Kick-off memo: seated four-limb trainer

A firm that rents therapy equipment to stroke and orthopaedic wards needs a seated rehabilitation trainer with two pedals and two hand levers. All four limbs are linked, so that a strong arm or leg moves a weak one. The user supplies the effort. The machine resists, from light to hard, as set at a touch console, and must run smoothly at about 100 steps a minute. Plan for 300 a year, at a middle price.

Patients weigh up to 181 kg and are 1.40 to 1.90 m tall. Many transfer from a wheelchair, from either side, so the seat may be no higher than 650 mm. Some cannot grip, keep a foot down or stop a thigh falling outward, and the trainer must hold those limbs. The step at the pedal is at least 180 mm.

Loads to carry:
- 1,000 N on a pedal
- 400 N at a hand grip
- 1,000 N rearward on the backrest
- 400 N down on an armrest
- 200 N sideways at a thigh
- a patient's full weight on the base covers, when climbing on or off

Units move between wards. Two people must roll one through a 900 mm doorway, so it stays under 900 mm wide, 2,200 mm long in use and 160 kg. It works indoors, is wiped down after every patient and sees careless handling. The hirer's technician repairs it with hand tools.

Power comes from an external 24 V medical adapter, 24 W at most, and the electrics must satisfy IEC 60601-1. The console mount uses the VESA 75 hole pattern.

The maker is a steel fabrication shop that assembles by hand. Its mill takes a weldment about half a metre long, not a whole frame, and this volume will not pay for large injection tools.

# The design

**What the limbs can do to the machine**

The pedal sets the largest torque. Its pin sits 412 mm from the lever axis, and 1,000 N square to the tread gives about 411 N·m. At the hand, 400 N on a handle pulled fully out acts at 1.015 m, or 406 N·m. The two nearly balance, so a patient can press one pedal hard while holding the opposite handle still. All of that torque then crosses the link between them. Both feet braced together push the seat back with up to 2,000 N.

**Swinging pedals, not turning cranks**

A cycle crank with a 90 mm throw would give the 180 mm step. It has two dead points a turn, though, where a leg gives no torque, and a weak leg stops there. Swinging levers have none. Each pedal swings 28°, a step of just over 200 mm. A guide link 71 mm from the main arm makes a parallelogram, so the tread keeps its angle.

**Tying four limbs together**

Each pedal is coupled to the opposite arm, as in walking. A rope or chain could do it, but at these radii it would carry nearly 5 kN plus its preload, and any stretch would be felt as slack. Rigid couplers between steel cranks are shorter and stiffer. The two lever axes are 80 mm apart, and the couplers run in one plane at radii of 118 and 88 mm. The worse one carries 411 / 0.088 = 4.7 kN, and 4.8 kN at the end of the stroke, where its crank leans.

The lever shafts are quenched and tempered 42CrMo4, 30 mm in diameter at the bearings, with 24 mm squares. The square is the weakest section. The 30 mm round cuts its corners, so take it as a round of the same width: 5.09 × 411,000 / 23.92³ = 153 MPa in shear. Pinch clamps close the play on the squares, which would otherwise knock at every reversal.

Two links join the pedal cranks to one rocking cam, above and below its axle. That makes the two pedal-and-arm pairs move against each other. Polyurethane bumpers end the stroke at the cranks, so the belts never do.

**A flywheel that never reverses**

Smoothness needs a flywheel, and the limbs reverse 100 times a minute. The iron rim weighs 1.84 kg at a mean radius of 87 mm. At 487 rpm it holds ½ × 1.84 × 0.087² × 51² = 18 J. Reversing it every 0.6 s would cost the patient 30 W for nothing.

So two ribbed belts leave the cam, one led round the other way, each to a pulley with a one-way clutch. Both clutches sit on one shaft, and each stroke drives it the same way. The cam swings 57°, twice the pedals' angle. The belts step up by 5 and the brake belt by 6.1. One stroke turns the clutch shaft 287°, so 100 steps a minute give 80 rpm there.

With a pedal and a handle both at full load, a clutch sees up to (411 + 406) / 9.5 = 86 N·m, where the step-up is lowest, against a rating of 90. A pull on the other handle adds up to 406 / 9.5 = 43 N·m, which would overload it. Before release the drive needs stronger clutches, or a sum showing that the belts slip first.

**Resistance without rubbing**

A friction pad is cheaper, but it wears and its drag changes with heat. Rental units would need constant adjustment. Six magnets beside an aluminium ring on the flywheel brake it across a 2 mm gap, with no contact. The magnet arc hinges away to lighten the load.

A worm gear motor sets the arc, and its worm holds position without power. Rated at 1.4 N·m on a 14 mm crank, it gives 100 N. The arc's lever is then about 100 mm, so that is 10 N·m, against an estimated 5 N·m needed.

**A seat that turns to the wheelchair**

A fixed seat with sliding pedals would mean moving the whole linkage. The seat slides instead: 325 mm in 14 places. Half a metre of body height means about 250 mm of leg. The handles slide 200 mm as well.

Four rollers run inside folded channel rails. A 1,000 N push at the top of the backrest makes about 992 N·m about the rollers. Over their 250 mm spacing that is 4 kN, trying to lift one pair, and the channels' upper flanges hold it down.

A 10 mm index pin locks the slide. It works 54 mm outside the carriage plate, so two gussets brace its boss to the axles. Above the carriage the seat turns 90° each way on an acetal ring, with a lock every 45°.

Two toothed recliners hold the backrest, rated 1,500 N·m each. A push at its very top gives 632 N·m. Ratchet ankle straps, closing gloves and padded thigh collars hold weak limbs.

Left on, the thigh supports free the full quarter turn in only eight of the 14 places. So each hangs on a steel sleeve that slips over an end of the cross rod under the seat, and a knurled knob screws it to the rod. Staff take the supports off by hand, screw the knobs back into the bare rod so that none is lost, and fit the supports once the seated patient faces the pedals. At full reach, 360 mm from the rod, a 200 N push sideways gives 72 N·m: 91 MPa in the sleeve's neck and 69 MPa in the aluminium rod.

**Tubes, plates and thin covers**

The frame is S355 tube and laser-cut plate, welded and powder coated. The bearing seats of each side must line up after welding, and the mill cannot take the frame. So each side's two housings go into a lever box about 430 mm long. It is bored first and then welded to the frame on mandrels.

Arm levers are bent 44.45 × 2 mm tube: 406,000 / 2,709 = 150 MPa. Pedal arms are 38.1 × 25.4 × 3 mm box tube, with a solid tongue in the root.

Cam and large pulley are sand-cast aluminium and the flywheel is sand-cast iron, since patterns suit 300 a year. Large covers are 3 mm ABS, formed over drafted tools and routed. Only a few small pieces justify injection tools.

A formed cover alone would not carry a patient, so an aluminium box bar is bonded under each side strip. On its longest span, 255 mm, 1,780 N gives 113 N·m and about 130 MPa, even if the bar is taken as simply supported.

**Power and cables**

The motor takes 14.4 W and the 5 V side 5 W. The harness runs up inside the console post. The pulse grips on the seat send by radio, because a wire would have to follow both the slide and the swivel. The seat-release cable has a spare loop for the turn.

**Building it, and getting back in**

Lever boxes come first, then frame, coating, cranks and shafts. The drive is built on the left plate. Endless belts go over the free shaft ends, and the right plate is pinned and bolted on. The seat carriage, console and covers follow, then the seat frame, the pedals and arm levers, and last the cushion and backrest. A belt change means removing the right plate, but only with hand tools.

**Check against the brief**

- Pedal and grip loads: to be tested. Shafts and tubes have reserve under a single load; fatigue, in the shafts and at the tubes' welds, has still to be worked out. The inner lever bearing has no reserve: with the coupler force overhung, it sees about 8.3 kN, all that a 6006 is rated for at rest. A stronger bearing, in a wider housing, must be drawn there before release, and the clutches' possible overload settled.
- Backrest and 200 N thigh loads: to be tested on the whole seat.
- Armrest, 400 N: about 56 MPa in its core and 114 MPa in its M8 adjuster; proof load to be tested.
- 181 kg on seat and covers: to be tested.
- Step: met, just over 200 mm against 180.
- Smoothness at 100 steps a minute, and resistance range: to be tested.
- Body heights and limb holding: to be tested with users.
- Seat height: met, with 650 mm allowed: 571 mm in the middle and 595 mm at the bolsters, at the rearmost place.
- Transfer from either side: partly missed. With the thigh supports fitted, the full quarter turn is free only in the fifth to twelfth places, so staff must first take the supports off, or slide the seat and fold them back. The hirer has yet to say whether that extra step will do. Whether the turn is free in all 14 places without them has still to be checked.
- Width: met, 801 mm of 900 over the thigh grips. Length: met, about 1,950 mm of 2,200 with a lever fully forward.
- Mass: 125 kg estimated. A sum of the pieces comes nearer 144 kg. Both are under 160; to be weighed. Rolling on the two front wheels, with two people lifting the rear: to be tested.
- Supply: met in steady running, 19.4 W of 24 before converter losses. That lets the motor's starting peak exceed its running 0.6 A by under 0.2 A, so its driver must be set to limit the current; the peak is to be tested. IEC 60601-1: to be tested.
- VESA 75: met, four M4 holes on a 75 mm square.
- Wiping down and rough handling: to be tested. Repair with hand tools: partly missed. Belts and covers need nothing more, but bearings and clutches are pressed on and need a press. So the shafts, cam, couplers and pedal arms are supplied as spares with these already fitted, and the technician swaps them whole with hand tools; that stock costs the hirer money, and its consent is still to be sought.
- Price: not costed; parts and working hours have to be priced first.

One more trade-off keeps the machine narrow. The foot brackets pass the front covers at 6 mm and the pedal arms at 10.3 mm, so cover fit needs checking on every unit. Either gap can crush a finger, so finger safety is missed here. Before release the front covers must come inward by 19 mm, until both gaps are at least 25 mm, and their holes round the lever hubs must open downward, or the covers would block the pinch screws. The trims, side covers and strips meet the front covers at their present width, and a cover post stands where a hole would open, so new shapes for them all have to be worked out. Moving the pedals out instead would overload the inner lever bearing. The model doesn't have the narrower covers yet. The guide links also slide past the pedal arms with only 5 mm between them, and need a finger guard that isn't drawn either.

design.py (build123d, millimetres) builds the pieces and their assembly, and ends with product, the parts list, where each made piece names the folder of its shop programs. Its other words: bodies: what moves as one, the first standing still; joins: how the copies of a body hold; joints: a tree, each at 0 in the pose drawn; stops: copies that meet at the end of a range; loops: pins that close a linkage; couples: gears, screws, belts and cables; springs: their two ends; cables: drawn only; order: each copy with the way it comes from, and how far; show: about six seconds of the product at work; carries: the load of its use; yearly: how many are made in a year; spec: the ratings, loads, sizes and flows of such a product; drives: what moves each axis. Part 1 of 7:

FILE: design.py
"""Seated four-limb linked rehabilitation trainer. The user faces -x; the left side is -y."""

import math
from functools import cache

from build123d import *


# Pairs of numbers are (x, z) in the side view; a third number rounds that corner.
# Angles in the side view count from +x toward +z, so a lever that swings forward turns positively.
SIDES = LEFT, RIGHT = -1, 1

# ---- Stock
PLATE, PLATE_BEND = 4.76, 7
THICK_PLATE = 6.35
SLAB = 9.53
SHEET = 3.04
TUBE_WALL = 2
WALL = 3  # formed ABS covers
SEAM, BUTT, GLUE = 1, 0.25, 0.12  # gap between two covers, half the gap where two halves butt, a glue line
CHAMFER = 0.5
MOULD_DRAFT = 1
PLAY, SWING_HOLE, LINK_HOLE = 0.12, 8.1, 5.6  # beside and in a plate that swings on a shoulder screw
SEAT_PRESS, SEAT_SLIP, BORE_STOCK = 0.02, 0.025, 0.8  # N7 and H7 round the outer ring of a bearing; what is left to bore out after welding
CLEAR = {3: 3.4, 4: 4.5, 5: 5.5, 6: 6.6, 8: 9, 10: 11, 12: 13}

# ---- Lever axes and stroke
PEDAL_AXIS, ARM_AXIS, GUIDE_AXIS = (-495, 137), (-415, 137), (-560, 108)
HALF_STROKE = 14.4  # 203 at the pedal
POSE = 10.4

# ---- Base frame
CROSS_Z, CROSS_BOX = 25, (50.8, 25.4, 2)
TAIL_BOX = (76.2, 25.4, 1.6)
MAIN_BOX, MAIN_X = (50.8, 38.1, 2), (-745, 755)
FRAME_Z = CROSS_Z + CROSS_BOX[1]
MAIN_TOP = FRAME_Z + MAIN_BOX[1]
CROSS_TUBES = {"front": (-700, 135, 112), "middle": (-123, 191, 165), "rear": (415, 220, 195), "tail": (724, 210, 180)}  # x, half length, y of the levellers
PLATE_Y = 70  # outer face of the drive plates
INNER_Y = PLATE_Y - PLATE
LEVER_Y = INNER_Y - PLATE  # inner face of the lever plates
PLATE_TOP, PLATE_X, PLATE_INSET = 700, -840, 12
LAP, LAP_SCREWS_X, LAP_PINS_X, LAP_PIN_SEAT = (184, 212), (-824, -620, -578, -354), (-799, -378), 8 - SEAT_PRESS  # where the drive plates' feet lie on the lever plates
PLATE_BUTT = [(CROSS_TUBES["front"][0], z) for z in (90, FRAME_Z)]  # the seam between lever plate and wheel plate
LEVER_HEM = 72
LEVER_PLATE = [(-378, 254, 6), (-396, 186, 15), (-524, 186, 15), (-536, 254, 6), (-575, 254, 6), (-636, LAP[1], 10), (-660, PLATE_BUTT[0][1], 20), *PLATE_BUTT, (-660, FRAME_Z, 20), (-620, LEVER_HEM, 20)]
WHEEL_PLATE = [*PLATE_BUTT[::-1], (-760, PLATE_BUTT[0][1], 20), (-784, LAP[1], 8), (PLATE_X, LAP[1], 8), (PLATE_X, 130, 30), (-812, 20, 12), (-768, 20, 12), (-752, FRAME_Z, 6)]
DRIVE_PLATE = [(-528, PLATE_TOP, 15), (-548, 710, 20), (-672, 710, 30), (-794, 574, 30), (PLATE_X, 400, 30), (PLATE_X, LAP[0], 8), (-784, LAP[0], 8), (-776, 246, 15), (-650, 246, 15), (-636, LAP[0], 8),
               (-562, LAP[0], 8), (-556, 325, 15), (-408, 345, 15), (-392, LAP[0], 8)]
PLATE_WINDOWS = [(-805, 345, -700, 432), (-702, 272, -640, 345), (-712, 442, -622, 495), (-742, 516, -696, 590), (-586, 468, -512, 584), (-684, 620, -534, 662), (-645, 368, -579, 420),
                 (-448, 396, -406, 478), (-604, 228, -578, 338)]
WHEEL_WINDOW = (-818, 84, -790, 166)
SADDLE_Y, BRIDGE_X = 126, (-606, -352)
SADDLE = [(-634, 80, 6), (-365, 80, 20), (-335, 64, 20), (-274, 64, 4), (-274, 102, 4), (-312, 102, 6), (-324, 114, 4), (-362, 120, 20), (-380, 180, 25), (-432, 184, 15), (-452, 214, 14), (-472, 184, 15), (-525, 180, 30), (-634, 128, 10)]
WHEEL_AXIS, WHEEL_D, WHEEL_W = (-790, 38), 63, 22
HOUSING_D, HOUSING_Y, HOUSING_LIP = 63.5, (33.5, 135), (50, 2)
CIRCLIP, CIRCLIP_GROOVE, CIRCLIP_MARGIN = (48, 58, 2), 2.15, 4.5  # DIN 472 55
STUB_D, STUB_ENDS = 34.925, (22, 19)
CRANK_BUMPER, BUMPER_R = (30, 12), 105
BUMPER_BAR = (31.75, 12.7)
TIE_BAR = (25.4, 6.35)
TAB_W, TAB_KNEE = 19, 16
POST_PLATE_T, POST_PLATE_SCREWS, POST_PLATE_TAP = 12.7, (-14, 14), 14

# ---- Cranks, links and reversing cam
LEVER_D, SQUARE, SHAFT_D = 30, 24, 25  # the lever shafts carry 400 N m
SQUARE_FIT = SQUARE - 0.08  # the clamps close this play
LEVER_SEAT, SEAT_D = LEVER_D + 0.01, SHAFT_D + 0.01  # k5, in a bearing that turns with its shaft
SHAFT_SHOULDER, SHAFT_END = 34.925, 175
CLAMP_D, CLAMP_Y, CLAMP_JAW, CLAMP_SLIT, CLAMP_SCREW = 53.975, (136, 176), 25, 4.763, (19.5, 10)  # the head of each lever; place and seat of its pinch screw
CRANK_Y, CRANK_T, CRANK_W, CRANK_SLIT, CRANK_SCREW = 33, 19.05, 30, 2, (-25, 26)
CRANK_HUB = [(-CRANK_W / 2, CRANK_SCREW[1], 2), (-35, CRANK_SCREW[1], 1.5), (-35, -22, 3), (-14, -32, 20), (25, -32, 18), (25, 26, 30), (CRANK_W / 2, 80, 30)]
CRANK_R, COUPLER_R, CRANK_CLEAR = 145, (118, 88), 5.5
COUPLER_T, COUPLER_W, COUPLER_PIN, BUSH_D, BUSH_W = 12.7, 26, 16, 18, 12
CAM_AXIS, CAM_R, CAM_W, CAM_PIN_R, CAM_LINK = (-750, 282), 140, 62, 72, 245
CAM_MAGNET_R, STROKE_SENSOR_ANGLE = 133, 60
ROD_END_L, ROD_END_W, ROD_D, ROD_IN, ROD_THREAD = 43, 14, 12.7, 17, 26

# ---- Belts and brake
# Both clutches drive clockwise, seen from the left; every idler runs on a slack strand.
PJ, PK, RIB_ROOT, RIB_ANGLE = (2.34, 1.8), (3.56, 3.4), 0.5, 40  # ISO 9982: pitch and depth of the grooves
BELT_T, RIBS = 3, 8  # the belts' backs; their ribs lie in the grooves
CLUTCH_AXIS, CLUTCH_R, CLUTCH_W, CLUTCH_SEAT, TRACK_Y = (-640, 560), 28, 30, 37, 15.6
SPINDLE_D = 30
RACEWAY, WHEEL_BORE = SPINDLE_D - 0.005, SPINDLE_D + 0.04  # h5 under the clutches' rollers; the keyed wheels slide on
BIG_R, BIG_W, BIG_Y, BIG_HUB_W = 110, 24, 46, 30
FLY_AXIS, FLY_R, FLY_RING, FLY_W, FLY_Y, SMALL_R = (-500, 415), 100, 4, 26, -46, 18
FLY_MAGNET_R, SPEED_SENSOR_ANGLE, MAGNET_HOLE = 84, 235, 6.1
RING_TAP, EDDY_SINK = 10, 9.6  # four M4 screws hold the eddy ring when it is hot
KEY, KEY_DEPTH, KEY_SEAT = (22, 8, 7), 4, 7.97  # DIN 6885 A, in a P9 seat
BEARING_Y, CAP_PILOT, CAP_D, CAP_T, CAP_BOLTS, CAP_TURN, END_FLOAT = 66, 56, 84, 7, 35, 68, 0.4
IDLER_R, JOCKEY_R, IDLER_W, IDLER_RECESS = 25, 40, 32, 6
IDLER_AXLE_D, IDLER_BORE, IDLER_NIP, AXLE_END_TAP = 23.812, 20, 0.3, 20
SNAKE, JOCKEY = [(-580, 688), (-770, 560)], (-756, 483)  # the idlers of the left belt, and of the right one; their axles pass outside the large pulley
JACKS = [(SNAKE[0], 180), (JOCKEY, 150)]  # the axles that stand in slots, and the way to the jack screw at each end; these set 1500 N a strand
JACK_TRAVEL, JACK_REACH, JACK_RISE, JACK_L, JACK_BLOCK = 12, 43, 13, 60, (12.7, 19.05)
TENSIONER_PIVOT, TENSIONER_REACH, TENSIONER_ANGLE, TENSIONER_SWING, TENSIONER_T, TENSIONER_BOSS = (-470, 545), 90, 241, (-10, 5), 7.94, (25.4, 16.8)
TENSIONER_TAIL, SPRING_ANCHOR, SPRING_BLOCK_Z, EYE_BOLT_L = (-425, 540), (-425, 402), 372, 70
SPRING_D, SPRING_WIRE, SPRING_COILS, SPRING_STRETCH, SPRING_Y = 22, 3.2, 22, 33, 45.5  # 240 N, for 200 N in the slack strand
MAGNET_GAP, MAGNET_T, MAGNET_W, MAGNET_SPAN, MAGNETS, MAGNET_FROM = 2, 8, 24, 15, 6, 40
CARRIER_PIVOT, CARRIER_LUG, HOME_SENSOR_ANGLE = (-604, 475), (-470, 548), 50
CARRIER_WASHER, CARRIER_SHOULDER = (8.2, 16, 1), 8  # two washers stand the carrier off the drive plate, and one lies under the screw's head
MOTOR_AXIS, MOTOR_CRANK, MOTOR_ANGLE, MOTOR_SWING = (-478, 622), 14, -75, 130
MOTOR_HOLES, MOTOR_SINK = [(9, 9), (9, -9), (-24, 9), (-24, -9)], 6.72  # ISO 10642 M3
BOARD_AT, BOARD, BOARD_HOLES, BOARD_T, BOARD_CORNER, BOARD_RISE = (-612, 392), (100, 70), (90, 60), 1.6, 3, 10
BOARD_PLUGS, PLUG_H = {"supply": (32, -27), "console": (30, 27), "motor": (9, 27), "speed": (-12, 27), "stroke": (-28, 27), "home": (-38, 17)}, 8
SENSOR_GAP, SENSOR_L = 2, (25, 50, 20)
GROMMET_AT, GROMMET_HOLE = (-505, 668), 20
CLIPS, CLIP_RISE = [(LEFT, (-596, 447), 215), (LEFT, (-448, 585), 280), (RIGHT, (-722, 318), 30)], 7  # on the drive plates: side, place and way of the cable
JACK_AT, SWITCH_AT = (-845, 175), (-845, 215)

# ---- Tower and front covers
TOWER_Y, NOSE_Y, COVER_DRAFT = PLATE_Y + 40 + WALL, PLATE_Y + 100 + WALL, 1.5
TOWER_BACK, TOWER_LEAN, TOWER_TOP = (-311, 130), 10.6, 852
TOWER_FRONT = [(-565, TOWER_TOP, 150), (-748, 700, 400), (-925, 414, 30)]
TOWER_FOOT = (-908, 458), (-306, 106)
TOWER_EDGE = 14
TOWER_SCREWS = [(-716, 616), (-492, 573)]
BACK_SCREWS_Z, BACK_SCREWS_Y = (180, 672), 20
NOSE_FRONT = [(-934, -20, 50), (-915, 425, 120)]
TRIM_TOP = (-852, 529), (-326, 200)
TRIM_H, TRIM_SLOPE, TRIM_EDGE = 60, 30, 12
TRIM_STEPS = [(136, [(-535, 250, 16), (-487, 359, 16), (-402, 322, 40), (-334, 246, 16), (-324, 150, 16)]), (158, [(-500, 225, 18), (-488, 304, 18), (-424, 270, 18), (-408, 170, 18)])]
SKIRT = (-316, 62), 7  # a point of the front covers' lower edge, and how it rises to the nose
NOSE_SEAM, HUB_SEAM, REAR_SEAM = -533, -316, 465
NOSE_SCREWS, HUB_SCREWS = [(-821, 332), (-618, 290), (-600, 126)], [(-452, 192), (-466, 96), (-358, 101)]  # the second and third of each
STUB_NOTCH = 34
GUARD_X, GUARD_RISE, GUARD = -815, 6, [(-104, 108), (-70, 165), (125, 165, 10), (125, INNER_Y + 0.8), (-30, INNER_Y + 0.8, 3), (-30, LEVER_Y - 0.8, 3), (125, LEVER_Y - 0.8)]  # half of its plan

# ---- Side shells, strips, rear shell and lid
SIDE_ROWS = [(-345, (173, 40), (176, 100), (174, 151)), (-120, (200, 40), (196, 128), (181, 183)), (145, (223, 40), (210, 168), (188, 220)), (495, (244, 40), (225, 208), (198, 269))]  # x; half width and z at hem, crease and top
SIDE_FLANGE = 167, 14, (-80, 372)  # under the hem: its inner face, lower edge and ends
SIDE_HEM = [(HUB_SEAM + SEAM, 62), (SIDE_FLANGE[2][0], 52, 12), (SIDE_FLANGE[2][0], SIDE_FLANGE[1]), (SIDE_FLANGE[2][1], SIDE_FLANGE[1]), (SIDE_FLANGE[2][1], 52, 12), (REAR_SEAM - SEAM, 52)]
SIDE_TOP = (HUB_SEAM + SEAM, 155), (REAR_SEAM - SEAM, 264)
SIDE_SCREWS = {"front": (-123, 152), "rear": (414, 239)}
STRIP_AT, STRIP_SLOPE, STRIP_L = (-314, 148), 6.6, 786
SLOT_Y, SLOT_DRAFT = 111, 3
STRIP_ROWS, STRIP_FALL = [(65, 156, 168, 10), (45, 174, 189, 27)], 4  # front and rear: height, half width at crease and edge, height of the edge; the top falls outward
STRIP_BAR, STRIP_BAR_END = (31.75, 19.05, 1.6), 6  # under each strip
STRIP_POST_X, STRIP_POST_H, STRIP_PROPS, STRIP_PROP_W = 20, 124, (240, 495, 750), (19, 30)  # what the bar rests on; a prop's foot and head
STRIP_TABS, STRIP_SCREW_H, FORMED_PROUD = (210, 720), 22, 0.08
FLOOR_AT, FLOOR_SLOPE, FLOOR_END, FLOOR_T, FLOOR_HEM, FLOOR_SCREWS = (-316, 103), 4.4, 470, 1.52, 58, (-230, 300)
FLOOR_POST, FLOOR_TAP, SPINE_X, SPINE_Y = (12.7, 89.5), 12, (-310, 110), 17
SPINE_HOLES, SPINE_MARGIN = range(-190, 91, 40), 7
REAR_HEM, DECK_Z, DECK_SLOPE = 42, 264, 21.3
REAR_ROWS = [(20, 0, 245, 912, 560, 2.6), (65, 2, 240, 905, 560, 2.6), (110, 4, 235, 896, 560, 2.6), (150, 6.3, 230.5, 886, 560, 2.6), (185, 8.5, 226, 875, 562, 2.6),
             (210, 11, 221, 864, 568, 2.7), (228, 14.5, 215, 848, 578, 2.8), (243, 16.5, 209, 806, 588, 3), (254, 18.2, 204.5, 783, 596, 3.1),
             (264, 21.3, 199.5, 770, 602, 3.4)]  # z at the seam, slope, half width, x of the tail, x where it starts to round, fullness
REAR_SCREWS = {"first": (696, 243), "second": (740, 250)}
DECK_BAR, DECK_BAR_Y, DECK_PROP, DECK_PROPS = (25.4, 25.4, 2), 176, (19.05, 19.05, 1.6), [(500, 136), (700, 166)]  # the bars under the deck; x and y of their props
LID_H, LID_BASE, LID_TOP = 19, (192, 256, 312), (174, 242, 294)  # half width, length at the corners and in the middle

# ---- Console
CONSOLE_AT, CONSOLE_TILT = (-464, 1039), 12.4
CONSOLE, CONSOLE_R, CONSOLE_EDGE, CONSOLE_WALL, CONSOLE_SEAM = (236, 212, 60), 34, 16, 3, 38
SCREEN, DISPLAY = (162, 122), (183, 141, 8)
CONSOLE_BOSSES, CONSOLE_BOSS_D, BOSS_PILOT, VESA = (180, 160), 12.7, (2.7, 16), 75
CONSOLE_BOARD, CONSOLE_BOARD_HOLES, CONSOLE_BOARD_RISE, STANDOFF_D = (100, 60), (90, 50), 10, 4.2
CONSOLE_VENTS = [(side * x, y) for side in SIDES for x in (62, 72, 82) for y in range(-30, 31, 10)]  # for sound and warm air
CONSOLE_PLUGS = {"harness": (0, -22), "display": (28, 22), "pulse": (0, 22)}
POST_X, POST_D, POST_HOLE, POST_TOP, POST_FLANGE, POST_BOLTS = -479, 38.1, 41, 958, (80, 110), (56, 86)
POST_COLLAR = 56, 22
BRACKET_WINDOW = 50, 56, 12

# ---- Arm levers and handles
ARM_Y, ARM_D, ARM_WALL, ARM_BEND, ARM_SPIGOT = 306, 44.45, 2, 80, 14
ARM_KNEES, ARM_SLOPE, ARM_REACH = [(-294, 226), (-428, 592)], 18.8, 608  # from the axis, left lever as it stands
SLIDE_STEP, DIMPLE, KNOB_TURN = 25, (7.2, 3.3), 840
SLIDE_D, SLIDE_TRAVEL, KNOB_X, GROOVE_FLOOR, BUSH_L, BUSH_FLANGE = 28.575, 200, -122, 10, 145, 3
COLLAR_D, COLLAR_L, COLLAR_END, COLLAR_SCREW_X = 60, 72, 16, -8
HEAD_D, HEAD_X, HEAD_L, SPIGOT_D = 47, 26, 44, 20
HANDLE_D, HANDLE_BEND, HANDLE_DROP, HANDLE_TURN, GRIP_L, GRIP_D, GRIP_CAP, CAP_SCREW_Z = 22.225, 36, 42, 153, 128, 36, 42, 12

# ---- Pedals
PEDAL_KNEE, PEDAL_PIN = (-655, 265), (-690, 500)  # left pedal as it stands
PEDAL_BOX, PEDAL_BEND, PEDAL_Y, GUIDE_Y, HUB_D = (38.1, 25.4, 3), 250, 196, 220, 44
TONGUE, PLUG_WELD = (100, 27, 19.05), (86, 12)  # in the root of the pedal arm
FOOT_AT, FOOT_ANGLE, FOOT_Y = (-541, 386), 122, 216  # the heel screws, and the way to the toe
FOOT, HEEL, FOOT_RIM, FOOT_SCREWS = (325, 132), 42, (12, 42), (226, 46)
BRACKET_W, BRACKET_T, SOLE_T = 74, 2.28, 1.9
CHEEK = [(-30, 0), (-30, -106, 14), (45, -140, 40), (205, -160, 22), (245, -60, 30), (245, 0)]
EAR_Y, INNER_EAR, OUTER_EAR = 70, [(45, -10), (45, 126, 22), (105, 126, 40), (180, 66, 20), (180, -10)], [(45, -10), (45, 42, 10), (74, 72, 15), (180, 64, 15), (180, -10)]
INSTEP_RIVETS, ANKLE_RIVET, RIVET_HOLE = [(100, 50), (155, 50)], (70, 110), 4.2
INSTEP_AT, INSTEP_W, INSTEP_T, LADDER_T, ANKLE_PAD_T, WEBBING_T = 128, 100, 4, 2, 5, 2
INSTEP_H, WEBBING_SLOT, SOLE_WINDOW = 104, ((55, 38), (79, 62), 6), (25, -22, 200, 22)  # the slot and the window
LADDER_W, RUNG, RUNG_PITCH, BUCKLE, BUCKLE_BASE, BUCKLE_RISE = 20, (2.5, 12), 6, (46, 28, 10), 2, 5
LADDER_L, WEBBING_L, TAIL_L = 300, 420, 170  # as cut, left and right alike
TAPE, INSTEP_TAPE, TAIL_TAPE, TAPE_T = (50, 36), (50, 90), (36, 18), 1.5  # hook tape; the straps have a loop face, and it holds anywhere on them

# ---- Seat slide and swivel
SEAT_X, AXLE_Z, RAIL_SLOPE = 115, 174, 6
SEAT_TRAVEL, INDEX_PITCH, INDEX_D, INDEX_HOLE = (-100, 225), 25, 10, 11
ROLLER_D, ROLLER_W, ROLLER_X, ROLLER_Y, ROLLER_STUD = 35, 18, 125, 128, 30
RAIL_Y, RAIL_GAP, RAIL_ENDS = (126, 158), 36, (-296, 421)
RAIL_BUFFER, RAIL_BUMPER, BUFFER_Y = (30, 40), (25, 15), 135  # the rollers meet them end on: the long ones downhill, where they take 40 J each
STOP_BLOCK, STOP_SCREW_X, STOP_TAP = (34, 31.75, 22.225), 24, 12
CARRIAGE_Y, CARRIAGE_TOP_L, AXLE_D, AXLE_WALL, AXLE_TAP, LOCK_BOSS_L, LOCK_PILOT = 102, 100, 25.4, 5.56, 26, 45, 22
LOCK_GUSSET = (40, 8)  # how far it stands out at the lock boss and at the axle
DISC_D, RING_BORE, RING_T, RING_SINK = 256, 216, 3, MOTOR_SINK + 1
KING_D, SWIVEL_STOP_R, SWIVEL, SWIVEL_STEP = 25, 58, 90, 45
PAWL_PIVOT, PAWL_TIP, PAWL_W, PAWL_TOOTH, PAWL_SWING, PAWL_BOSS = (100, 126), (-232, 156), 19, (12, 118), 7, (19.05, 6.35)  # in plan, from the swivel's axis
PAWL_SPRING, PAWL_HOOKS, PAWL_HOOK = (12, 1.4, 34, 14), [(-120, 78, -22.2), (-120, PAWL_TIP[1], -22.2)], 2.85  # diameter, wire, coils and stretch; the necks of its pins, and the wire beyond them
PLUNGER_LIFT = 8
CLAW, CLAW_R, CLAW_BOSS, CLAW_BOSS_AT = (106, 52, 143), 117, (19.05, 13), (134, 38)  # the claws keep the seat from lifting off the disc
RIB_X, RIB_H = 146, 34

# ---- Seat
SEAT_Z, UNDER_X, UNDER_Y = 435, (-85, 312), 228
UNDER_HEM = [(UNDER_X[0], 396, 6), (85, 396, 20), (112, 374, 20), (UNDER_X[1], 374, 6)]
PAN_T, PAN_STUDS = 1.9, [(-55, 114), (235, 140)]
PAN_VENT, PAN_VENTS = 36, [(x, y) for x in range(-60, 181, 60) for y in (-60, 0, 60)]  # the foam breathes through them
VINYL, PIPING_D, WELT_D = 1.5, 4, 3
CUSHION = [(-128, 214, 60), (138, 218, 45), (178, 177, 45), (268, 177, 35)]  # half of its plan
CUSHION_H, CUSHION_BOLSTER, WELT_X, WELT_Y = 112, 24, (-100, 240), 120
HINGE, RECLINE, RECLINE_STOP = (284, 534), 25, (50, 266)
BACK_X, BACK_Y, BACK_T, BACK_PAN_TOP, BACK_FOAM_Z = 342, 189, 2.28, 1037, 1
BACK = [(562, 185, 30), (1030, 185, 300), (1166, 148, 48)]  # half of its outline: z, half width, radius
BACK_H, BACK_BOLSTER = 74, [(560, 45), (660, 86), (735, 90), (810, 66), (900, 36), (985, 11), (1060, 0), (1170, 0)]
HOOP_D, HOOP_WALL, HOOP_Y, HOOP_TOP, HOOP_BEND = 19.05, 1.6, 150, 1140, 60  # on the back pan
POCKET, POCKET_DIP, HEAD_PIPING_END = [(600, 168, 15), (860, 168, 5)], (822, 0, 600), (1050, 179)
RECLINER_D, RECLINER_T, RECLINER_BOLTS, RECLINER_ROD, ROD_BORE = 76, 8, 26, 9.525, 11.1
SPIRAL_STRIP, SPIRAL_R, SPIRAL_PITCH, SPIRAL_TURNS, SPIRAL_ENDS, SPIRAL_Y = (3, 10), 15.5, 5, 4, (6.5, 49), 220  # the return springs: radius inside the first turn, and at both tips
ARBOR_D, ARBOR_SLIT, SPIRAL_LUG = 25.4, 3.175, (30, 12)  # what their ends are hooked on; the lug's foot and tip
RECLINER_COVER_Y, RECLINER_COVER_R, RECLINER_SCREW, RECLINER_LIFT = (192, 242), 56, (240, 450), 15
ARMREST_PIVOT, ARMREST_Y, ARMREST_CORE_Y, ARMREST_LIFT = (265, 728), (250, 310), 256, 90
ARMREST = [(-270, 45, 14), (-150, 54, 500), (54, 34, 16), (48, -50, 46), (-42, -50, 60), (-112, -13, 90), (-205, -6, 60), (-244, -10, 24)]  # from its pivot
ARMREST_EDGES, ARMREST_STOP_R, ADJUSTER_Y, ADJUSTER_SKEW, ADJUSTER_L, ROLLER_GRIP = (4, 9), 24, 268, 6, 170, (26, 72)
ROLLER_TAP, ROLLER_SET_SCREW = 30, (4, 8)  # the roller's thread, and what locks it on its rod
SHELF, SHELF_AT = (208, 40, 2.28), (-140, 29)  # on each armrest's core, under the forearm
BACK_RIB, COVER_SLIT = (30, 104, 120), 16  # depth in the middle and at the armrests, half width of the middle
SIDE_HANDLE, SIDE_HANDLE_D, SIDE_HANDLE_BEND, SIDE_GRIP = [(128, UNDER_Y, 403), (128, 300, 403), (108, 300, 534), (-42, 300, 534)], 25.4, 40, (33, 102)
GRIP_PLATE = 0.61, (25, 155), 90  # thickness, angles round the grip, length
LOOP_X, LOOP_Y, LOOP_Z, LOOP_D, LOOP_BEND = (255, 347), 169, 366, 22.225, 45
RELEASE_PIVOT, RELEASE_STOP, RELEASE_KNEE, RELEASE_ANGLE, RELEASE_L, RELEASE_LIFT = (180, 402), 27, (-30, -54), 212, 64, 12
RELEASE_BLADE, RELEASE_W = [(0, 0), (-24, 0, PLATE_BEND), (-56, 30, PLATE + PLATE_BEND), (-74, 30)], 19  # in plan, from the knee: it is joggled inward, so that the lifted grip stays 25 clear of the underframe
GRIP_GLUE = 0.3  # all round a lever's blade in its grip
RELEASE_EYE, RELEASE_CABLE_Y, LOOP_HANGER_X = (-20, -41), 214, 269
SHEATH_CLIPS, SHEATH_CLIP_REACH, SHEATH_RISE = [(0, 350), (30, 232)], 11, 4  # y and z on the seat and on the carriage
LEAD_X, LEAD_WAY, LEAD_HOLE, LEAD_CLIP_Y = 10, 5, 10, 62  # the leads of the pulse grips
LEAD_BUSH = 2, LEAD_WAY, 6  # where a lead enters its side handle
TRANSMITTER, RECEIVER, RECEIVER_AT = (50, 28, 14), (26, 18, 6), (0, 70)

# ---- Thigh stabilisers
CROSS_ROD, CROSS_ROD_D, CROSS_ROD_Y, CROSS_ROD_TAP, HANGER_Y = (-56, 338), 22.225, 277, 43, 130
CROSS_ROD_CUT, SUPPORT_SLEEVE, SUPPORT_KNOB = 230, (34.925, 170, 244), (6, 200, 16)  # half length of the rod itself; a sleeve's diameter, its inner end and where it is turned down to clear the thigh strap; thread, place and seat of its knob
LINK, LINK_WALL, LINK_END, SLIDER, CROSS_ROD_WALL = 25.4, 2, 15, 20.637, 6.35
PIVOT_SCREW, PIVOT_BUSH = (16, 50, 12, 18), (16, 18, 25)
PIVOT_SOCKET, PIVOT_SET = 22, 2  # a screw's shoulder stands in a socket, so that the thread takes no bending, and so far off its floor
BRIDGE_L, BRIDGE_ANGLE, REACH_ANGLE, REACH_TUBE, REACH_L = 112, 154, 282, 145, 278
REACH_HOLES = (55, 80, 105, 130)
COLLAR_ANGLE, THIGH_PAD_T, THIGH_PAD_W, THIGH_STRAP_AT, THIGH_STRAP_Y = 264, 5, 70, -100, 274
THIGH_STRAP_L = 850  # for a thigh of up to 780 round; its end is folded back
FRICTION, LINK_SPRING, WAVE_SPRING, GRIP_PIN = (16.2, 28, 1), (16.5, 25, 2.6), (16.5, 24, 1), 28  # bore, diameter and height as fitted; place of the grip's pin


# ---------------------------------------------------------------- Geometry


def polar(centre, radius, angle):
    return centre[0] + radius * math.cos(math.radians(angle)), centre[1] + radius * math.sin(math.radians(angle))


def heading(a, b):
    return math.degrees(math.atan2(b[1] - a[1], b[0] - a[0]))


def minus(a, b):
    return a[0] - b[0], a[1] - b[1]


def turned(point, centre, angle):
    return polar(centre, math.dist(point, centre), heading(centre, point) + angle)


def on_line(line, x):
    (x0, z0), (x1, z1) = line
    return x, z0 + (z1 - z0) * (x - x0) / (x1 - x0)


def spread(a, b, c):
    """The angle of a triangle between its sides a and b."""
    return math.degrees(math.acos((a * a + b * b - c * c) / (2 * a * b)))


def tan(angle):
    return math.tan(math.radians(angle))


def corners(size):
    return [(i * size[0] / 2, j * size[1] / 2) for i in (-1, 1) for j in (-1, 1)]


def facing(origin, way, across=None):
    return Plane(origin, x_dir=across, z_dir=way).location


def outward(side, at, y, turn=0):
    """At y on that side, with z pointing away from the middle."""
    return facing((at[0], side * y, at[1]), (0, side, 0), (*polar((0, 0), 1, turn)[:1], 0, polar((0, 0), 1, turn)[1]))


def upright(y=0, at=(0, 0), turn=0):
    """For a piece drawn in the side view: its underside lies at y, and its z points to the left."""
    return outward(LEFT, at, -y, turn)


def beside(side, y, thickness, at=(0, 0), turn=0):
    """A flat piece whose inner face lies at y on that side."""
    return upright(-y if side == LEFT else y + thickness, at, turn)


def swung(axis, angle):
    return upright(0, axis, angle) * upright(0, axis).inverse()


FLIP = Rot(180, 0, 0)


def rounded(points, radii, closed=False):
    """Lines through the points, joined by arcs."""
    points, ends, edges = [Vector(p) for p in points], [], []
    for k, p in enumerate(points):
        a, b = (points[k - 1] - p).normalized(), (points[(k + 1) % len(points)] - p).normalized()
        if not radii[k] or not closed and k in (0, len(points) - 1):
            ends.append((p, p, None))
            continue
        half = math.radians(a.get_angle(b)) / 2
        reach, middle = radii[k] / math.tan(half), p + (a + b).normalized() * radii[k] * (1 / math.sin(half) - 1)
        ends.append((p + a * reach, p + b * reach, middle))
    for k, (start, end, middle) in enumerate(ends):
        if middle is not None:
            edges.append(Edge.make_three_point_arc(start, middle, end))
        if closed or k < len(ends) - 1:
            edges.append(Edge.make_line(end, ends[(k + 1) % len(ends)][0]))
    return edges


def shifted(points, by, closed=False):
    """The corners of a line moved to its left, with the radii that go with them."""
    flat, out = [Vector(p[:2]) for p in points], []
    for k, p in enumerate(flat):
        a, b = (p - flat[k - 1]).normalized(), (flat[(k + 1) % len(flat)] - p).normalized()
        if not closed:
            a, b = (b if k == 0 else a), (a if k == len(flat) - 1 else b)
        q = p + Vector(-a.Y - b.Y, a.X + b.X) * (by / (1 + a.dot(b)))
        radius = points[k][2] if len(points[k]) > 2 else 0
        out.append((q.X, q.Y, max(radius - math.copysign(1, a.cross(b).Z) * by, 0) if radius else 0))
    return out


def outline(points, inset=0):
    """A face with these corners, set in all round."""
    area = sum(a[0] * b[1] - b[0] * a[1] for a, b in zip(points, [*points[1:], points[0]]))
    points = shifted(points if area > 0 else points[::-1], inset, closed=True)
    return Face(Wire(rounded([p[:2] for p in points], [p[2] for p in points], closed=True)))


def ribbon(points, thickness):
    """The section of a sheet or strap that lies to the left of the line."""
    return outline([*shifted(points, 0), *shifted(points, thickness)[::-1]])


def both_halves(half):
    return [*half, *[(p[0], -p[1], *p[2:]) for p in half[::-1] if p[1]]]


def arc_slot(centre, radius, start, end, width):
    with BuildSketch() as sketch:
        SlotArc(Edge.make_three_point_arc(*(polar(centre, radius, a) for a in (start, (start + end) / 2, end))), width)
    return sketch.face()


def disc(d, at=(0, 0)):
    return Face(Wire.make_circle(d / 2, Plane((*at, 0))))


def evenly(rings, count):
    """Rings at even steps, on curves through the given ones that never overshoot them."""
    steps = [sum((q - p).length for p, q in zip(a, b)) / len(a) for a, b in zip(rings, rings[1:])]
    rates = [[(q - p) / h for p, q in zip(a, b)] for a, b, h in zip(rings, rings[1:], steps)]
    mean = lambda u, v: Vector([2 * p * q / (p + q) if p * q > 0 else 0 for p, q in zip(u, v)])
    slopes = [rates[0], *(list(map(mean, a, b)) for a, b in zip(rates, rates[1:])), rates[-1]]
    out = []
    for i in range(count):
        s, k = i * sum(steps) / (count - 1), 0
        while k < len(steps) - 1 and s > steps[k]:
            s, k = s - steps[k], k + 1
        t, h = s / steps[k], steps[k]
        out.append([a * ((1 + 2 * t) * (1 - t) ** 2) + p * (t * (1 - t) ** 2 * h) + b * (t * t * (3 - 2 * t)) + q * (t * t * (t - 1) * h) for a, b, p, q in zip(rings[k], rings[k + 1], slopes[k], slopes[k + 1])])
    return out


def lofted(rings, wall=0, count=32):
    """A smooth solid through closed rings of points that run anticlockwise; it is level at its top. With wall, the room inside it."""
    rings, wires = evenly(rings, count), []
    for k, ring in enumerate(rings):
        level = (ring[len(ring) // 3] - ring[0]).cross(ring[2 * len(ring) // 3] - ring[0]).normalized()
        points = []
        for i, p in enumerate(ring):
            up = (rings[min(k + 1, count - 1)][i] - rings[max(k - 1, 0)][i]).normalized()
            step = (ring[(i + 1) % len(ring)] - ring[i - 1]).cross(up).normalized() * -wall
            if k == 0:
                step -= up * (step.dot(level) / up.dot(level))
            elif k == count - 1:
                step = (step - level * wall) / (1 - step.dot(level) / wall) if wall else step
            points.append(p + step)
        wires.append(Wire([Edge.make_spline(points, periodic=True, parameters=list(range(len(points) + 1)))]))
    return Solid.make_loft(wires)


def eased(t):
    t = min(max(t, 0), 1)
    return t * t * (3 - 2 * t)


def pad_ring(plan, height, inset, part, drop, shrink):
    """Points round a pad: so far inside its plan, at that part of its height less the drop."""
    face = outline(plan)
    centre, size, wire = face.bounding_box().center(), face.bounding_box().size, face.outer_wire()
    rim = [wire.position_at(k / 72) - centre for k in range(72)]
    rim = rim if rim[0].cross(rim[1]).Z > 0 else rim[::-1]
    ring = [centre + Vector(p.X * (1 - 2 * inset / size.X), p.Y * (1 - 2 * inset / size.Y)) * shrink for p in rim]
    return [Vector(p.X, p.Y, part * height(p.X, p.Y) - drop) for p in ring]


def upholstered(plan, height, wall=0):
    """A pad on the plan with a rounded edge, whose top is height(x, y) and level in the middle."""
    rows = ((0, 0, 0, 1), (0.6, 0.25, 5, 1), (1.2, 0.5, 10, 1), (1.8, 0.75, 15, 1), (2.6, 1, 20, 1), (5, 1, 10, 1), (11, 1, 3, 1), (22, 1, 0, 1),
            (22, 1, 0, 0.9), (22, 1, 0, 0.8), (22, 1, 0, 0.7), (22, 1, 0, 0.6), (22, 1, 0, 0.5), (22, 1, 0, 0.42))
    return lofted([pad_ring(plan, height, *row) for row in rows], wall)


def spindle(*steps, start=0, bore=0, lead=CHAMFER):
    """A round piece from (diameter, length) steps along z, its outer corners broken."""
    points, z = [], start
    for k, (d, length) in enumerate(steps):
        c = min(CHAMFER, length / 4)
        before, after = steps[k - 1][0] if k else 0, steps[k + 1][0] if k + 1 < len(steps) else 0
        points += [(d / 2 - c, z), (d / 2, z + c)] if d > before + 4 * c and (not k or steps[k - 1][1] > 3) else [(d / 2, z)]
        z += length
        points += [(d / 2, z - c), (d / 2 - c, z)] if d > after + 4 * c and (k + 1 == len(steps) or steps[k + 1][1] > 3) else [(d / 2, z)]
    bores = bore if isinstance(bore, list) else [(bore, z - start)]
    inside, z = [], start
    for k, (d, length) in enumerate(bores):
        c = lead if d >= 12 and min(steps[0][0], steps[-1][0]) - d > 6 * CHAMFER else 0
        inside += [(d / 2 + c, z), (d / 2, z + c)] if c and k == 0 and length > 2 else [(d / 2, z)]
        z += length
        inside += [(d / 2, z - c), (d / 2 + c, z)] if c and k == len(bores) - 1 else [(d / 2, z)]
    return revolved(points + inside[::-1])


def revolved(points):
    with BuildPart() as part:
        revolve(Plane.XZ * outline(points), Axis.Z)
    return part.part


def drill(at, way, d, depth, point=False):
    """The room that a drill takes, from at along way."""
    tip = [(0, depth + 0.3 * d)] if point else [(0, depth)]
    return facing(at, way) * revolved([(0, 0), (d / 2, 0), (d / 2, depth), *tip])


def tapped(at, way, d, depth):
    """A blind thread, with the core hole that runs on beyond it."""
    return drill(at, way, d, depth) + drill(at, way, TAP_DRILL[d], depth + 3.5 * PITCH[d], point=True)


def plate(shape, thickness, holes=(), cuts=()):
    """A flat piece with round holes (place, diameter) and other cut-outs."""
    with BuildPart() as part:
        with BuildSketch():
            add(shape)
            for at, d in holes:
                with Locations(at):
                    Circle(d / 2, mode=Mode.SUBTRACT)
            for cut in cuts:
                add(cut, mode=Mode.SUBTRACT)
        extrude(amount=thickness)
    return part.part


def link_shape(a, b, width):
    with BuildSketch() as sketch:
        with Locations(((a[0] + b[0]) / 2, (a[1] + b[1]) / 2)):
            SlotCenterToCenter(math.dist(a, b), width, rotation=heading(a, b))
    return sketch.face()


def window(x0, y0, x1, y1, radius=12):
    return outline([(x0, y0, radius), (x1, y0, radius), (x1, y1, radius), (x0, y1, radius)])


def panel(size, radius=0, inset=0):
    w, h = size[0] / 2, size[1] / 2
    return outline([(-w, -h, radius), (w, -h, radius), (w, h, radius), (-w, h, radius)], inset)


def box_section(box):
    return Face(panel(box, 2 * box[2]).outer_wire(), [panel(box, 2 * box[2], box[2]).outer_wire()])


def ring_section(d, wall):
    return Face(Wire.make_circle(d / 2), [Wire.make_circle(d / 2 - wall)])


def bent(points, radius, section, across=None):
    """Stock of that section, bent along the points."""
    path = Wire(rounded(points, [radius] * len(points)))
    with BuildPart() as part:
        sweep(facing(points[0], Vector(points[1]) - Vector(points[0]), across) * section, path)
    return part.part


def strap(points, thickness, width, corner=0):
    """A band that lies to the left of the line, with its ends' corners rounded."""
    with BuildPart() as part:
        extrude(ribbon(points, thickness), width / 2, both=True)
        if corner:
            ends = [Vector(p[:2]) for p in (shifted(points, thickness / 2)[k] for k in (0, -1))]
            fillet([e for e in part.edges() if any((Vector(e.center().X, e.center().Y) - p).length < 0.01 for p in ends)], corner)
    return part.part


def middle_line(points, thickness):
    """Of a band that lies to the left of the line."""
    middle = shifted(points, thickness / 2)
    return Wire(rounded([p[:2] for p in middle], [p[2] for p in middle]))


def cut_to(length, points, thickness):
    """The line of a band that is so long when flat: its last straight takes up the difference."""
    return [*points[:-1], polar(points[-1], length - middle_line(points, thickness).length, heading(*points[-2:]))]


def doubled(points, thickness, back_to=0):
    """The line of a band whose end is folded over to its left, and runs back beside it toward that corner."""
    bend, back = 2 * thickness, shifted(points, 5 * thickness)
    return [*points[:-1], (*points[-1], bend), (*back[-1][:2], bend), *back[-2:back_to:-1], back[back_to][:2]]


def channel(half_width, depth, thickness, length, radius=None):
    """A folded U along x: its back lies under z = 0, and its legs hang down."""
    r = (radius or thickness) + thickness
    with BuildPart() as part:
        extrude(Plane.YZ.offset(length[0]) * ribbon([(half_width, -depth), (half_width, 0, r), (-half_width, 0, r), (-half_width, -depth)], thickness), length[1] - length[0], dir=(1, 0, 0))
    return part.part


def across(shape, y0=-400, y1=400):
    """A side-view outline drawn through from y0 to y1."""
    return Solid.extrude(Plane.XZ.offset(-y0) * shape, (0, y1 - y0, 0))


def mirrored(part, plane=Plane.XY):
    with BuildPart() as other:
        add(part)
        mirror(about=plane, mode=Mode.REPLACE)
    return other.part


# ---------------------------------------------------------------- Standard parts

PITCH = {3: 0.5, 4: 0.7, 5: 0.8, 6: 1, 8: 1.25, 10: 1.5, 12: 1.75, 16: 2}
TAP_DRILL = {3: 2.5, 4: 3.3, 5: 4.2, 6: 5, 8: 6.8, 10: 8.5, 12: 10.2, 16: 14}
SPANNER = {5: 8, 6: 10, 8: 13, 10: 16, 12: 18, 16: 24}
CAP_HEAD = {3: (5.5, 2.5), 5: (8.5, 4), 6: (10, 5), 8: (13, 6), 10: (16, 8), 12: (18, 10)}  # head, key
BUTTON_HEAD = {3: (5.7, 1.65, 2), 4: (7.6, 2.2, 2.5), 5: (9.5, 2.75, 3), 6: (10.5, 3.3, 4), 8: (14, 4.4, 5), 10: (17.5, 5.5, 6)}  # head, height, key
WASHER = {6: (6.4, 12, 1.6), 8: (8.4, 16, 1.6), 10: (10.5, 20, 2), 12: (13, 24, 2.5), 16: (17, 30, 3)}
SPACER_STUD = {3: 6, 5: 8}  # of a hexagon spacer
BEARINGS = {6006: (30, 38.2, 55, 13), 6005: (25, 32, 47, 12), 6202: (15, 21.4, 35, 11)}  # bore, inner ring, outside, width


def hexagon(flats, z, height):
    return Solid.extrude(Pos(0, 0, z) * outline([polar((0, 0), flats / math.sqrt(3), a) for a in range(0, 360, 60)]), (0, 0, height))


def shank(d, length):
    return [(0, -length), (0.4 * d, -length), (d / 2, 0.1 * d - length), (d / 2, 0)]


@cache
def cap_screw(d, length):
    head, key = CAP_HEAD[d]
    return revolved([*shank(d, length), (head / 2, 0), (head / 2, 0.9 * d), (0.45 * head, d), (0, d)]) - hexagon(key, 0.45 * d, d)


@cache
def button_screw(d, length):
    head, high, key = BUTTON_HEAD[d]
    return revolved([*shank(d, length), (head / 2, 0), (head / 2, 0.15 * high), (0.42 * head, 0.55 * high), (0.22 * head, high), (0, high)]) - hexagon(key, 0.4 * high, d)


@cache
def countersunk_screw(d, length):
    return revolved([*shank(d, length)[:3], (d / 2, -0.62 * d), (1.12 * d, 0), (0, 0)]) - hexagon(0.67 * d, -0.44 * d, d)


@cache
def set_screw(d, length):
    return threaded_rod(d, length) - hexagon(d / 2, -0.45 * d, d)


def threaded_rod(d, length):
    return revolved([*shank(d, length), (0, 0)])


@cache
def tapping_screw(d, length):
    return revolved([(0, -length), (d / 2, 0.8 * d - length), (d / 2, 0), (0.94 * d, 0), (0.94 * d, 0.45 * d), (0.64 * d, 0.8 * d), (0, 0.8 * d)])


@cache
def shoulder_screw(d, shoulder, thread, length):
    """Its head bears on z = 0; the shoulder and the thread point down."""
    return revolved([(0, -shoulder - length), (thread / 2, -shoulder - length), (thread / 2, -shoulder), (d / 2, -shoulder), (d / 2, 0), (0.8 * d, 0), (0.8 * d, 0.55 * d), (0.72 * d, 0.62 * d), (0, 0.62 * d)]) - hexagon(d / 2, 0.2 * d, d)


@cache
def pan_shoulder_screw(thread, length, shoulder=5):
    """DIN 923."""
    d, head, high = {4: (5.5, 8.5, 2.4), 6: (8, 13, 3.1), 8: (10, 16, 3.8)}[thread]
    body = revolved([(0, -shoulder - length), (thread / 2, -shoulder - length), (thread / 2, -shoulder), (d / 2, -shoulder), (d / 2, 0), (head / 2, 0), (head / 2, high, 0.6), (0, high)])
    return body - Pos(-head, -0.14 * thread, high / 2) * Solid.make_box(2 * head, 0.28 * thread, high)


@cache
def nut(d, height):
    return hexagon(SPANNER[d], 0, height) - drill((0, 0, -1), (0, 0, 1), d, 2 * d)


def thin_nut(d):
    return nut(d, d / 2)


@cache
def lock_nut(d):
    high, whole = {5: (4.7, 6.2), 6: (5.2, 7), 12: (10.8, 14.4), 16: (14.8, 19.6)}[d]
    return hexagon(SPANNER[d], 0, high) + revolved([(0, high), (0.47 * SPANNER[d], high), (0.4 * SPANNER[d], whole), (0, whole)]) - drill((0, 0, -1), (0, 0, 1), d, 2 * d)


@cache
def ring(bore, d, height):
    return revolved([(bore / 2, 0), (d / 2, 0), (d / 2, height), (bore / 2, height)])


def washer(d):
    return ring(*WASHER[d])


@cache
def inner_ring(number):
    bore, inner, _, width = BEARINGS[number]
    return spindle((inner, width), bore=bore)


@cache
def outer_ring(number):
    _, inner, d, width = BEARINGS[number]
    return spindle((d, width), bore=inner + 0.4)


@cache
def dowel(d, length):
    return spindle((d, length))


def spring_pin(d, length):
    """DIN 1469 C; the spring hooks into its neck, at z = 0."""
    return spindle((d, 2), (0.7 * d, 0.5 * d), (d, length - 2 - 0.5 * d), start=-2 - 0.25 * d)


@cache
def rivet(d, grip):
    return revolved([(0, -grip - 0.6 * d), (0.6 * d, -grip - 0.4 * d), (0.87 * d, -grip), (d / 2, -grip), (d / 2, 0), (0.87 * d, 0), (0.6 * d, 0.4 * d), (0, 0.6 * d)])


@cache
def hex_spacer(d, length):
    """Male at z = 0, female at its top."""
    flats = {3: 5.5, 5: 8}[d]
    return hexagon(flats, 0, length) + drill((0, 0, 0), (0, 0, -1), d, SPACER_STUD[d]) - drill((0, 0, length), (0, 0, -1), d, min(length - 1.5, 10))


# ---------------------------------------------------------------- Covers
# The tower and front covers are drawn in the side view, with z toward the left.


def tower_back(z, inset=0):
    """The point of the tower's rear face at that height, or so far inside it."""
    return polar((TOWER_BACK[0] - (z - TOWER_BACK[1]) * tan(TOWER_LEAN), z), -inset, TOWER_LEAN)


def trim_edge(x, rise=0):
    return x, on_line(TRIM_TOP, x)[1] - TRIM_H + rise


def skirt(x, rise=0):
    return x, SKIRT[0][1] + (SKIRT[0][0] - x) * tan(SKIRT[1]) + rise


@cache
def tower_body(wall=0, below=10):
    shape = [(*tower_back(50), 30), (*tower_back(TOWER_TOP), 26), *TOWER_FRONT]
    with BuildPart() as part:
        extrude(Plane.XY.offset(-below) * outline(shape, wall - below * tan(COVER_DRAFT)), TOWER_Y + below - wall, taper=COVER_DRAFT)
        fillet(part.edges().group_by(Axis.Z)[-1], TOWER_EDGE - wall)
    return part.part


TOWER_RELIEF = [on_line(TOWER_FOOT, -840), (*trim_edge(-760, 30), 12), (*trim_edge(-350, 30), 12), on_line(TOWER_FOOT, -350)]  # behind the trim
TOWER_CUT = [on_line(TOWER_FOOT, -960), *TOWER_RELIEF, on_line(TOWER_FOOT, -280), (-280, 900), (-960, 900)]

@cache
def make_left_tower_shell():
    with BuildPart() as part:
        add(tower_body() - tower_body(WALL, 20))
        extrude(Plane.XY.offset(BUTT) * outline(TOWER_CUT), 200, mode=Mode.INTERSECT)
        for at in TOWER_SCREWS:
            add(drill((*at, TOWER_Y), (0, 0, -1), CLEAR[5], 10), mode=Mode.SUBTRACT)
        for z in BACK_SCREWS_Z:
            add(drill((*tower_back(z, -1), BACK_SCREWS_Y), (*polar((0, 0), -1, TOWER_LEAN), 0), CLEAR[5], 10), mode=Mode.SUBTRACT)
        add(drill((POST_X, TOWER_TOP + 1, 0), (0, -1, 0), POST_HOLE, 14), mode=Mode.SUBTRACT)
    return part.part


def make_right_tower_shell():
    return mirrored(make_left_tower_shell())


@cache
def front_body(wall=0, below=10):
    shape = [*NOSE_FRONT, (*TRIM_TOP[0], 50), (*on_line(TRIM_TOP, -200), 50), (-200, -20, 50)]
    shoulder = TOWER_Y - wall * tan(TRIM_SLOPE / 2)
    with BuildPart() as part:
        extrude(Plane.XY.offset(-below) * outline(shape, wall - (TOWER_Y + below) * tan(COVER_DRAFT)), shoulder + below, taper=COVER_DRAFT)
        extrude(part.faces().sort_by(Axis.Z)[-1], NOSE_Y - wall - shoulder, taper=TRIM_SLOPE)
        fillet(part.edges().group_by(Axis.Z)[-1], TRIM_EDGE - wall)
    return part.part


@cache
def trim_body(wall=0, below=10):
    with BuildPart() as part:
        add(front_body(wall, below))
        for y, shape in TRIM_STEPS:
            step = extrude(Plane.XY.offset(TOWER_Y - 8) * outline(shape, wall), y - wall - TOWER_Y + 8, taper=5, mode=Mode.PRIVATE)
            add(step.fillet(9 - wall, step.edges().group_by(Axis.Z)[-1]))
    return part.part


NOSE_CORNER_X = -806
NOSE_EDGE = [skirt(NOSE_SEAM - SEAM), trim_edge(NOSE_SEAM - SEAM, -SEAM), trim_edge(NOSE_CORNER_X, -SEAM)]
NOSE_NOTCH = [(GUIDE_AXIS[0] + side * STUB_NOTCH / 2, *rest) for side, *rest in ((-1, 70), (-1, GUIDE_AXIS[1] + STUB_NOTCH / 2, 16), (1, GUIDE_AXIS[1] + STUB_NOTCH / 2, 16), (1, 70))]  # open below, so that the shell lifts off the guide stub
NOSE_CUT = [skirt(-960), *NOSE_EDGE, polar(NOSE_EDGE[-1], 160, 180 - SKIRT[1])]
HUB_CUT = [skirt(NOSE_SEAM), skirt(HUB_SEAM), trim_edge(HUB_SEAM, -SEAM), trim_edge(NOSE_SEAM, -SEAM)]
TRIM_END = polar((STRIP_AT[0] - 2, STRIP_AT[1]), 130, 90 + STRIP_SLOPE)
TRIM_EDGE_LINE = [polar(trim_edge(NOSE_CORNER_X), 130, 180 - SKIRT[1]), (*trim_edge(NOSE_CORNER_X), 7), trim_edge(HUB_SEAM + 1), TRIM_END]
TRIM_CUT = [*TRIM_EDGE_LINE, (TRIM_END[0], 560), (TRIM_EDGE_LINE[0][0], 560)]
HUB_HOLES = [*[(at, CLEAR[5]) for at in HUB_SCREWS], (PEDAL_AXIS, CLAMP_D + 3), (ARM_AXIS, CLAMP_D + 3)]
SWITCH_CUT, JACK_HOLE = (19.4, 13.1, 0.5), 8.2


@cache
def make_left_nose_shell():
    with BuildPart() as part:
        add(front_body() - front_body(WALL, 20))
        extrude(Plane.XY.offset(BUTT) * outline(NOSE_CUT), 200, mode=Mode.INTERSECT)
        extrude(outline(NOSE_NOTCH), 200, mode=Mode.SUBTRACT)
        for at in NOSE_SCREWS:
            add(drill((*at, NOSE_Y), (0, 0, -1), CLEAR[5], 10), mode=Mode.SUBTRACT)
    return part.part


def make_right_nose_shell():
    with BuildPart() as part:
        add(mirrored(make_left_nose_shell()))
        with BuildSketch(Plane.XY.offset(-NOSE_Y)):  # supply socket and switch
            with Locations(JACK_AT):
                Circle(JACK_HOLE / 2)
            with Locations(SWITCH_AT):
                RectangleRounded(*SWITCH_CUT)
        extrude(amount=10, mode=Mode.SUBTRACT)
    return part.part


GUARD_PLACE = facing((GUARD_X, 0, skirt(GUARD_X, GUARD_RISE)[1]), (-tan(SKIRT[1]), 0, -1), (1, 0, -tan(SKIRT[1])))


def make_nose_guard():
    """It shuts the nose from below, so that no hand reaches the cam; the wheel plates stand in its slots."""
    return plate(outline(both_halves(GUARD)), WALL, [((0, side * BACK_SCREWS_Y), CLEAR[5]) for side in SIDES])


def make_hub_shell():
    return plate(outline(HUB_CUT), WALL, HUB_HOLES)


@cache
def make_left_trim():
    with BuildPart() as part:
        add(trim_body() - trim_body(WALL, 20))
        extrude(Plane.XY.offset(TOWER_Y + GLUE) * outline(TRIM_CUT), 100, mode=Mode.INTERSECT)
    return part.part


def make_right_trim():
    return mirrored(make_left_trim())


@cache
def side_body(wall=0):
    """The left flank, in the product's frame."""
    sections = []
    for x, hem, crease, top in SIDE_ROWS:
        over = polar(top, 25, heading(crease, top))
        shape = [(150, hem[1] - (hem[0] - 150) * tan(4)), (*hem, 8), (*crease, 70), (*over, 8), (150, over[1] + 12)]
        sections.append(Plane.YZ.offset(x) * outline([(-p[0], *p[1:]) for p in shape], wall))
    with BuildPart() as part:
        loft(sections)
    return part.part


def on_skin(body, at):
    """The point of a cover's left face at (x, z), and the way that it looks there."""
    point, normal = min(body.find_intersection_points(Axis((at[0], -400, at[1]), (0, 1, 0))), key=lambda hit: hit[0].Y)
    return point, normal if normal.Y < 0 else -normal


SIDE_CUT = [*SIDE_HEM, *SIDE_TOP[::-1]]


@cache
def make_left_side_shell():
    with BuildPart() as part:
        add(side_body() & across(outline(SIDE_CUT), -300, -SIDE_FLANGE[0]))
        add(across(window(SIDE_FLANGE[2][0], SIDE_FLANGE[1], SIDE_FLANGE[2][1], 41, 0), -SIDE_FLANGE[0] - WALL, -SIDE_FLANGE[0]))
        add(side_body(WALL), mode=Mode.SUBTRACT)
        for at in SIDE_SCREWS.values():
            point, normal = on_skin(side_body(), at)
            add(drill(point + normal, -normal, CLEAR[5], 10), mode=Mode.SUBTRACT)
    return part.part


def make_right_side_shell():
    return mirrored(make_left_side_shell(), Plane.XZ)


def strip_corners(x):
    """Half width and height of a strip's inner corner, crease and edge."""
    high, crease, *edge = (a + (b - a) * x / STRIP_L for a, b in zip(*STRIP_ROWS))
    inner = SLOT_Y + high * tan(SLOT_DRAFT)
    return (inner, high), (crease, high - (crease - inner) * tan(STRIP_FALL)), edge


@cache
def strip_body(wall=0, past=20):
    """The left strip, x along its slope and z = 0 at its lower edges."""
    sections = []
    for end in (-past, STRIP_L + past):
        inner, crease, edge = strip_corners(end)
        shape = [(SLOT_Y - 20 * tan(SLOT_DRAFT), -20), (*inner, 7), (*crease, 9), (*edge, 7), (edge[0] + (edge[1] + 20) * tan(1), -20)]
        sections.append(Plane.YZ.offset(end) * outline([(-p[0], *p[1:]) for p in shape], wall))
    with BuildPart() as part:
        loft(sections, ruled=True)
    return part.part


STRIP_SCREW_Y = SLOT_Y + STRIP_SCREW_H * tan(SLOT_DRAFT)


@cache
def make_left_strip():
    with BuildPart() as part:
        add(strip_body() & Box(STRIP_L, 500, 100, align=(Align.MIN, Align.CENTER, Align.MIN), mode=Mode.PRIVATE))
        add(strip_body(WALL), mode=Mode.SUBTRACT)
        for x in STRIP_TABS:
            add(drill((x, 1 - STRIP_SCREW_Y, STRIP_SCREW_H + tan(SLOT_DRAFT)), (0, -1, -tan(SLOT_DRAFT)), CLEAR[5], 8), mode=Mode.SUBTRACT)
    return part.part


def make_right_strip():
    return mirrored(make_left_strip(), Plane.XZ)


DECK = Plane((REAR_SEAM, 0, DECK_Z), x_dir=(1, 0, tan(DECK_SLOPE)), z_dir=(-tan(DECK_SLOPE), 0, 1))


@cache
def rear_body(wall=0):
    rings = []
    for z, slope, half, tail, start, full in REAR_ROWS:
        rise = lambda a: math.copysign(abs(a) ** (2 / full), a)
        fine = [(start + (tail - start) * rise(math.cos(a)), half * rise(math.sin(a))) for a in (math.radians(k / 4) for k in range(-360, 361))]
        run = [0]
        for a, b in zip(fine, fine[1:]):
            run.append(run[-1] + math.dist(a, b))
        plan = [fine[min(range(len(run)), key=lambda i: abs(run[i] - run[-1] * k / 30))] for k in range(31)]
        nose = 490 - half / 2  # closed ahead of the seam, where it is trimmed
        front = [(start + (nose + 50 - start) * k / 5, half) for k in range(1, 6)] + [(nose + 25, half - 4), (nose + 6, half - 22), (nose + 1, half - 55), (nose, half / 2)]
        plan += [*front, (nose, 0), *[(x, -y) for x, y in front[::-1]]]
        rings.append([Vector(x, y, z + (x - REAR_SEAM) * tan(slope)) for x, y in plan])
    body = lofted(rings, wall, 44)
    return body.fillet(2 * WALL - wall, body.faces().filter_by(GeomType.PLANE).sort_by(Axis.Z)[-1].edges())


@cache
def make_rear_shell():
    with BuildPart() as part:
        add(rear_body() & Pos(REAR_SEAM, -300, REAR_HEM) * Solid.make_box(600, 600, 500))
        add(rear_body(WALL), mode=Mode.SUBTRACT)
        for at in REAR_SCREWS.values():
            point, normal = on_skin(rear_body(), at)
            for side in SIDES:
                add(drill(*(Vector(v.X, -side * v.Y, v.Z) for v in (point + normal, -normal)), CLEAR[5], 10), mode=Mode.SUBTRACT)
    return part.part


@cache
def lid_body(wall=0, below=6):
    sections = []
    for z in (-below, LID_H - wall):
        half, corner, middle = (a + (b - a) * z / LID_H for a, b in zip(LID_BASE, LID_TOP))
        shape = both_halves([(1 + z * 0.45 - wall / 4, half, 14 + wall / 2), (corner, half, 52), (middle + 8, half / 2 - 8, 250)])
        sections.append(Plane.XY.offset(z) * outline(shape, wall * 1.35))
    with BuildPart() as part:
        loft(sections, ruled=True)
        fillet(part.edges().group_by(Axis.Z)[-1], 8 - wall)
    return part.part


def make_lid():
    with BuildPart() as part:
        add(lid_body() - lid_body(WALL, 10))
        split(bisect_by=Plane.XY.offset(GLUE))
    return part.part


FLOOR_Y = MAIN_BOX[0] / 2 + FLOOR_POST[1] + FLOOR_T


def make_slot_floor():
    """Drawn along its slope, from its front edge."""
    to_own = lambda x, z: turned(minus((x, z), FLOOR_AT), (0, 0), -FLOOR_SLOPE)
    length = (FLOOR_END - FLOOR_AT[0]) / math.cos(math.radians(FLOOR_SLOPE))
    hem = to_own(FLOOR_AT[0], FLOOR_HEM), to_own(FLOOR_END, FLOOR_HEM)
    with BuildPart() as part:
        add(channel(FLOOR_Y, 150, FLOOR_T, (0, length), 2))
        add(across(outline([(0, 5), (*on_line(hem, 0), 3), (*on_line(hem, length), 3), (length, 5)])), mode=Mode.INTERSECT)
        for x in FLOOR_SCREWS:
            add(across(disc(CLEAR[5], to_own(x, FRAME_Z + MAIN_BOX[1] / 2))), mode=Mode.SUBTRACT)
    return part.part


# ---------------------------------------------------------------- Console
# z is toward the user and y up the screen; the face lies at z = 0.

CONSOLE_PLACE = facing((CONSOLE_AT[0], 0, CONSOLE_AT[1]), (1, 0, tan(CONSOLE_TILT)), (0, 1, 0))
CONSOLE_BACK = CONSOLE_WALL - CONSOLE[2]
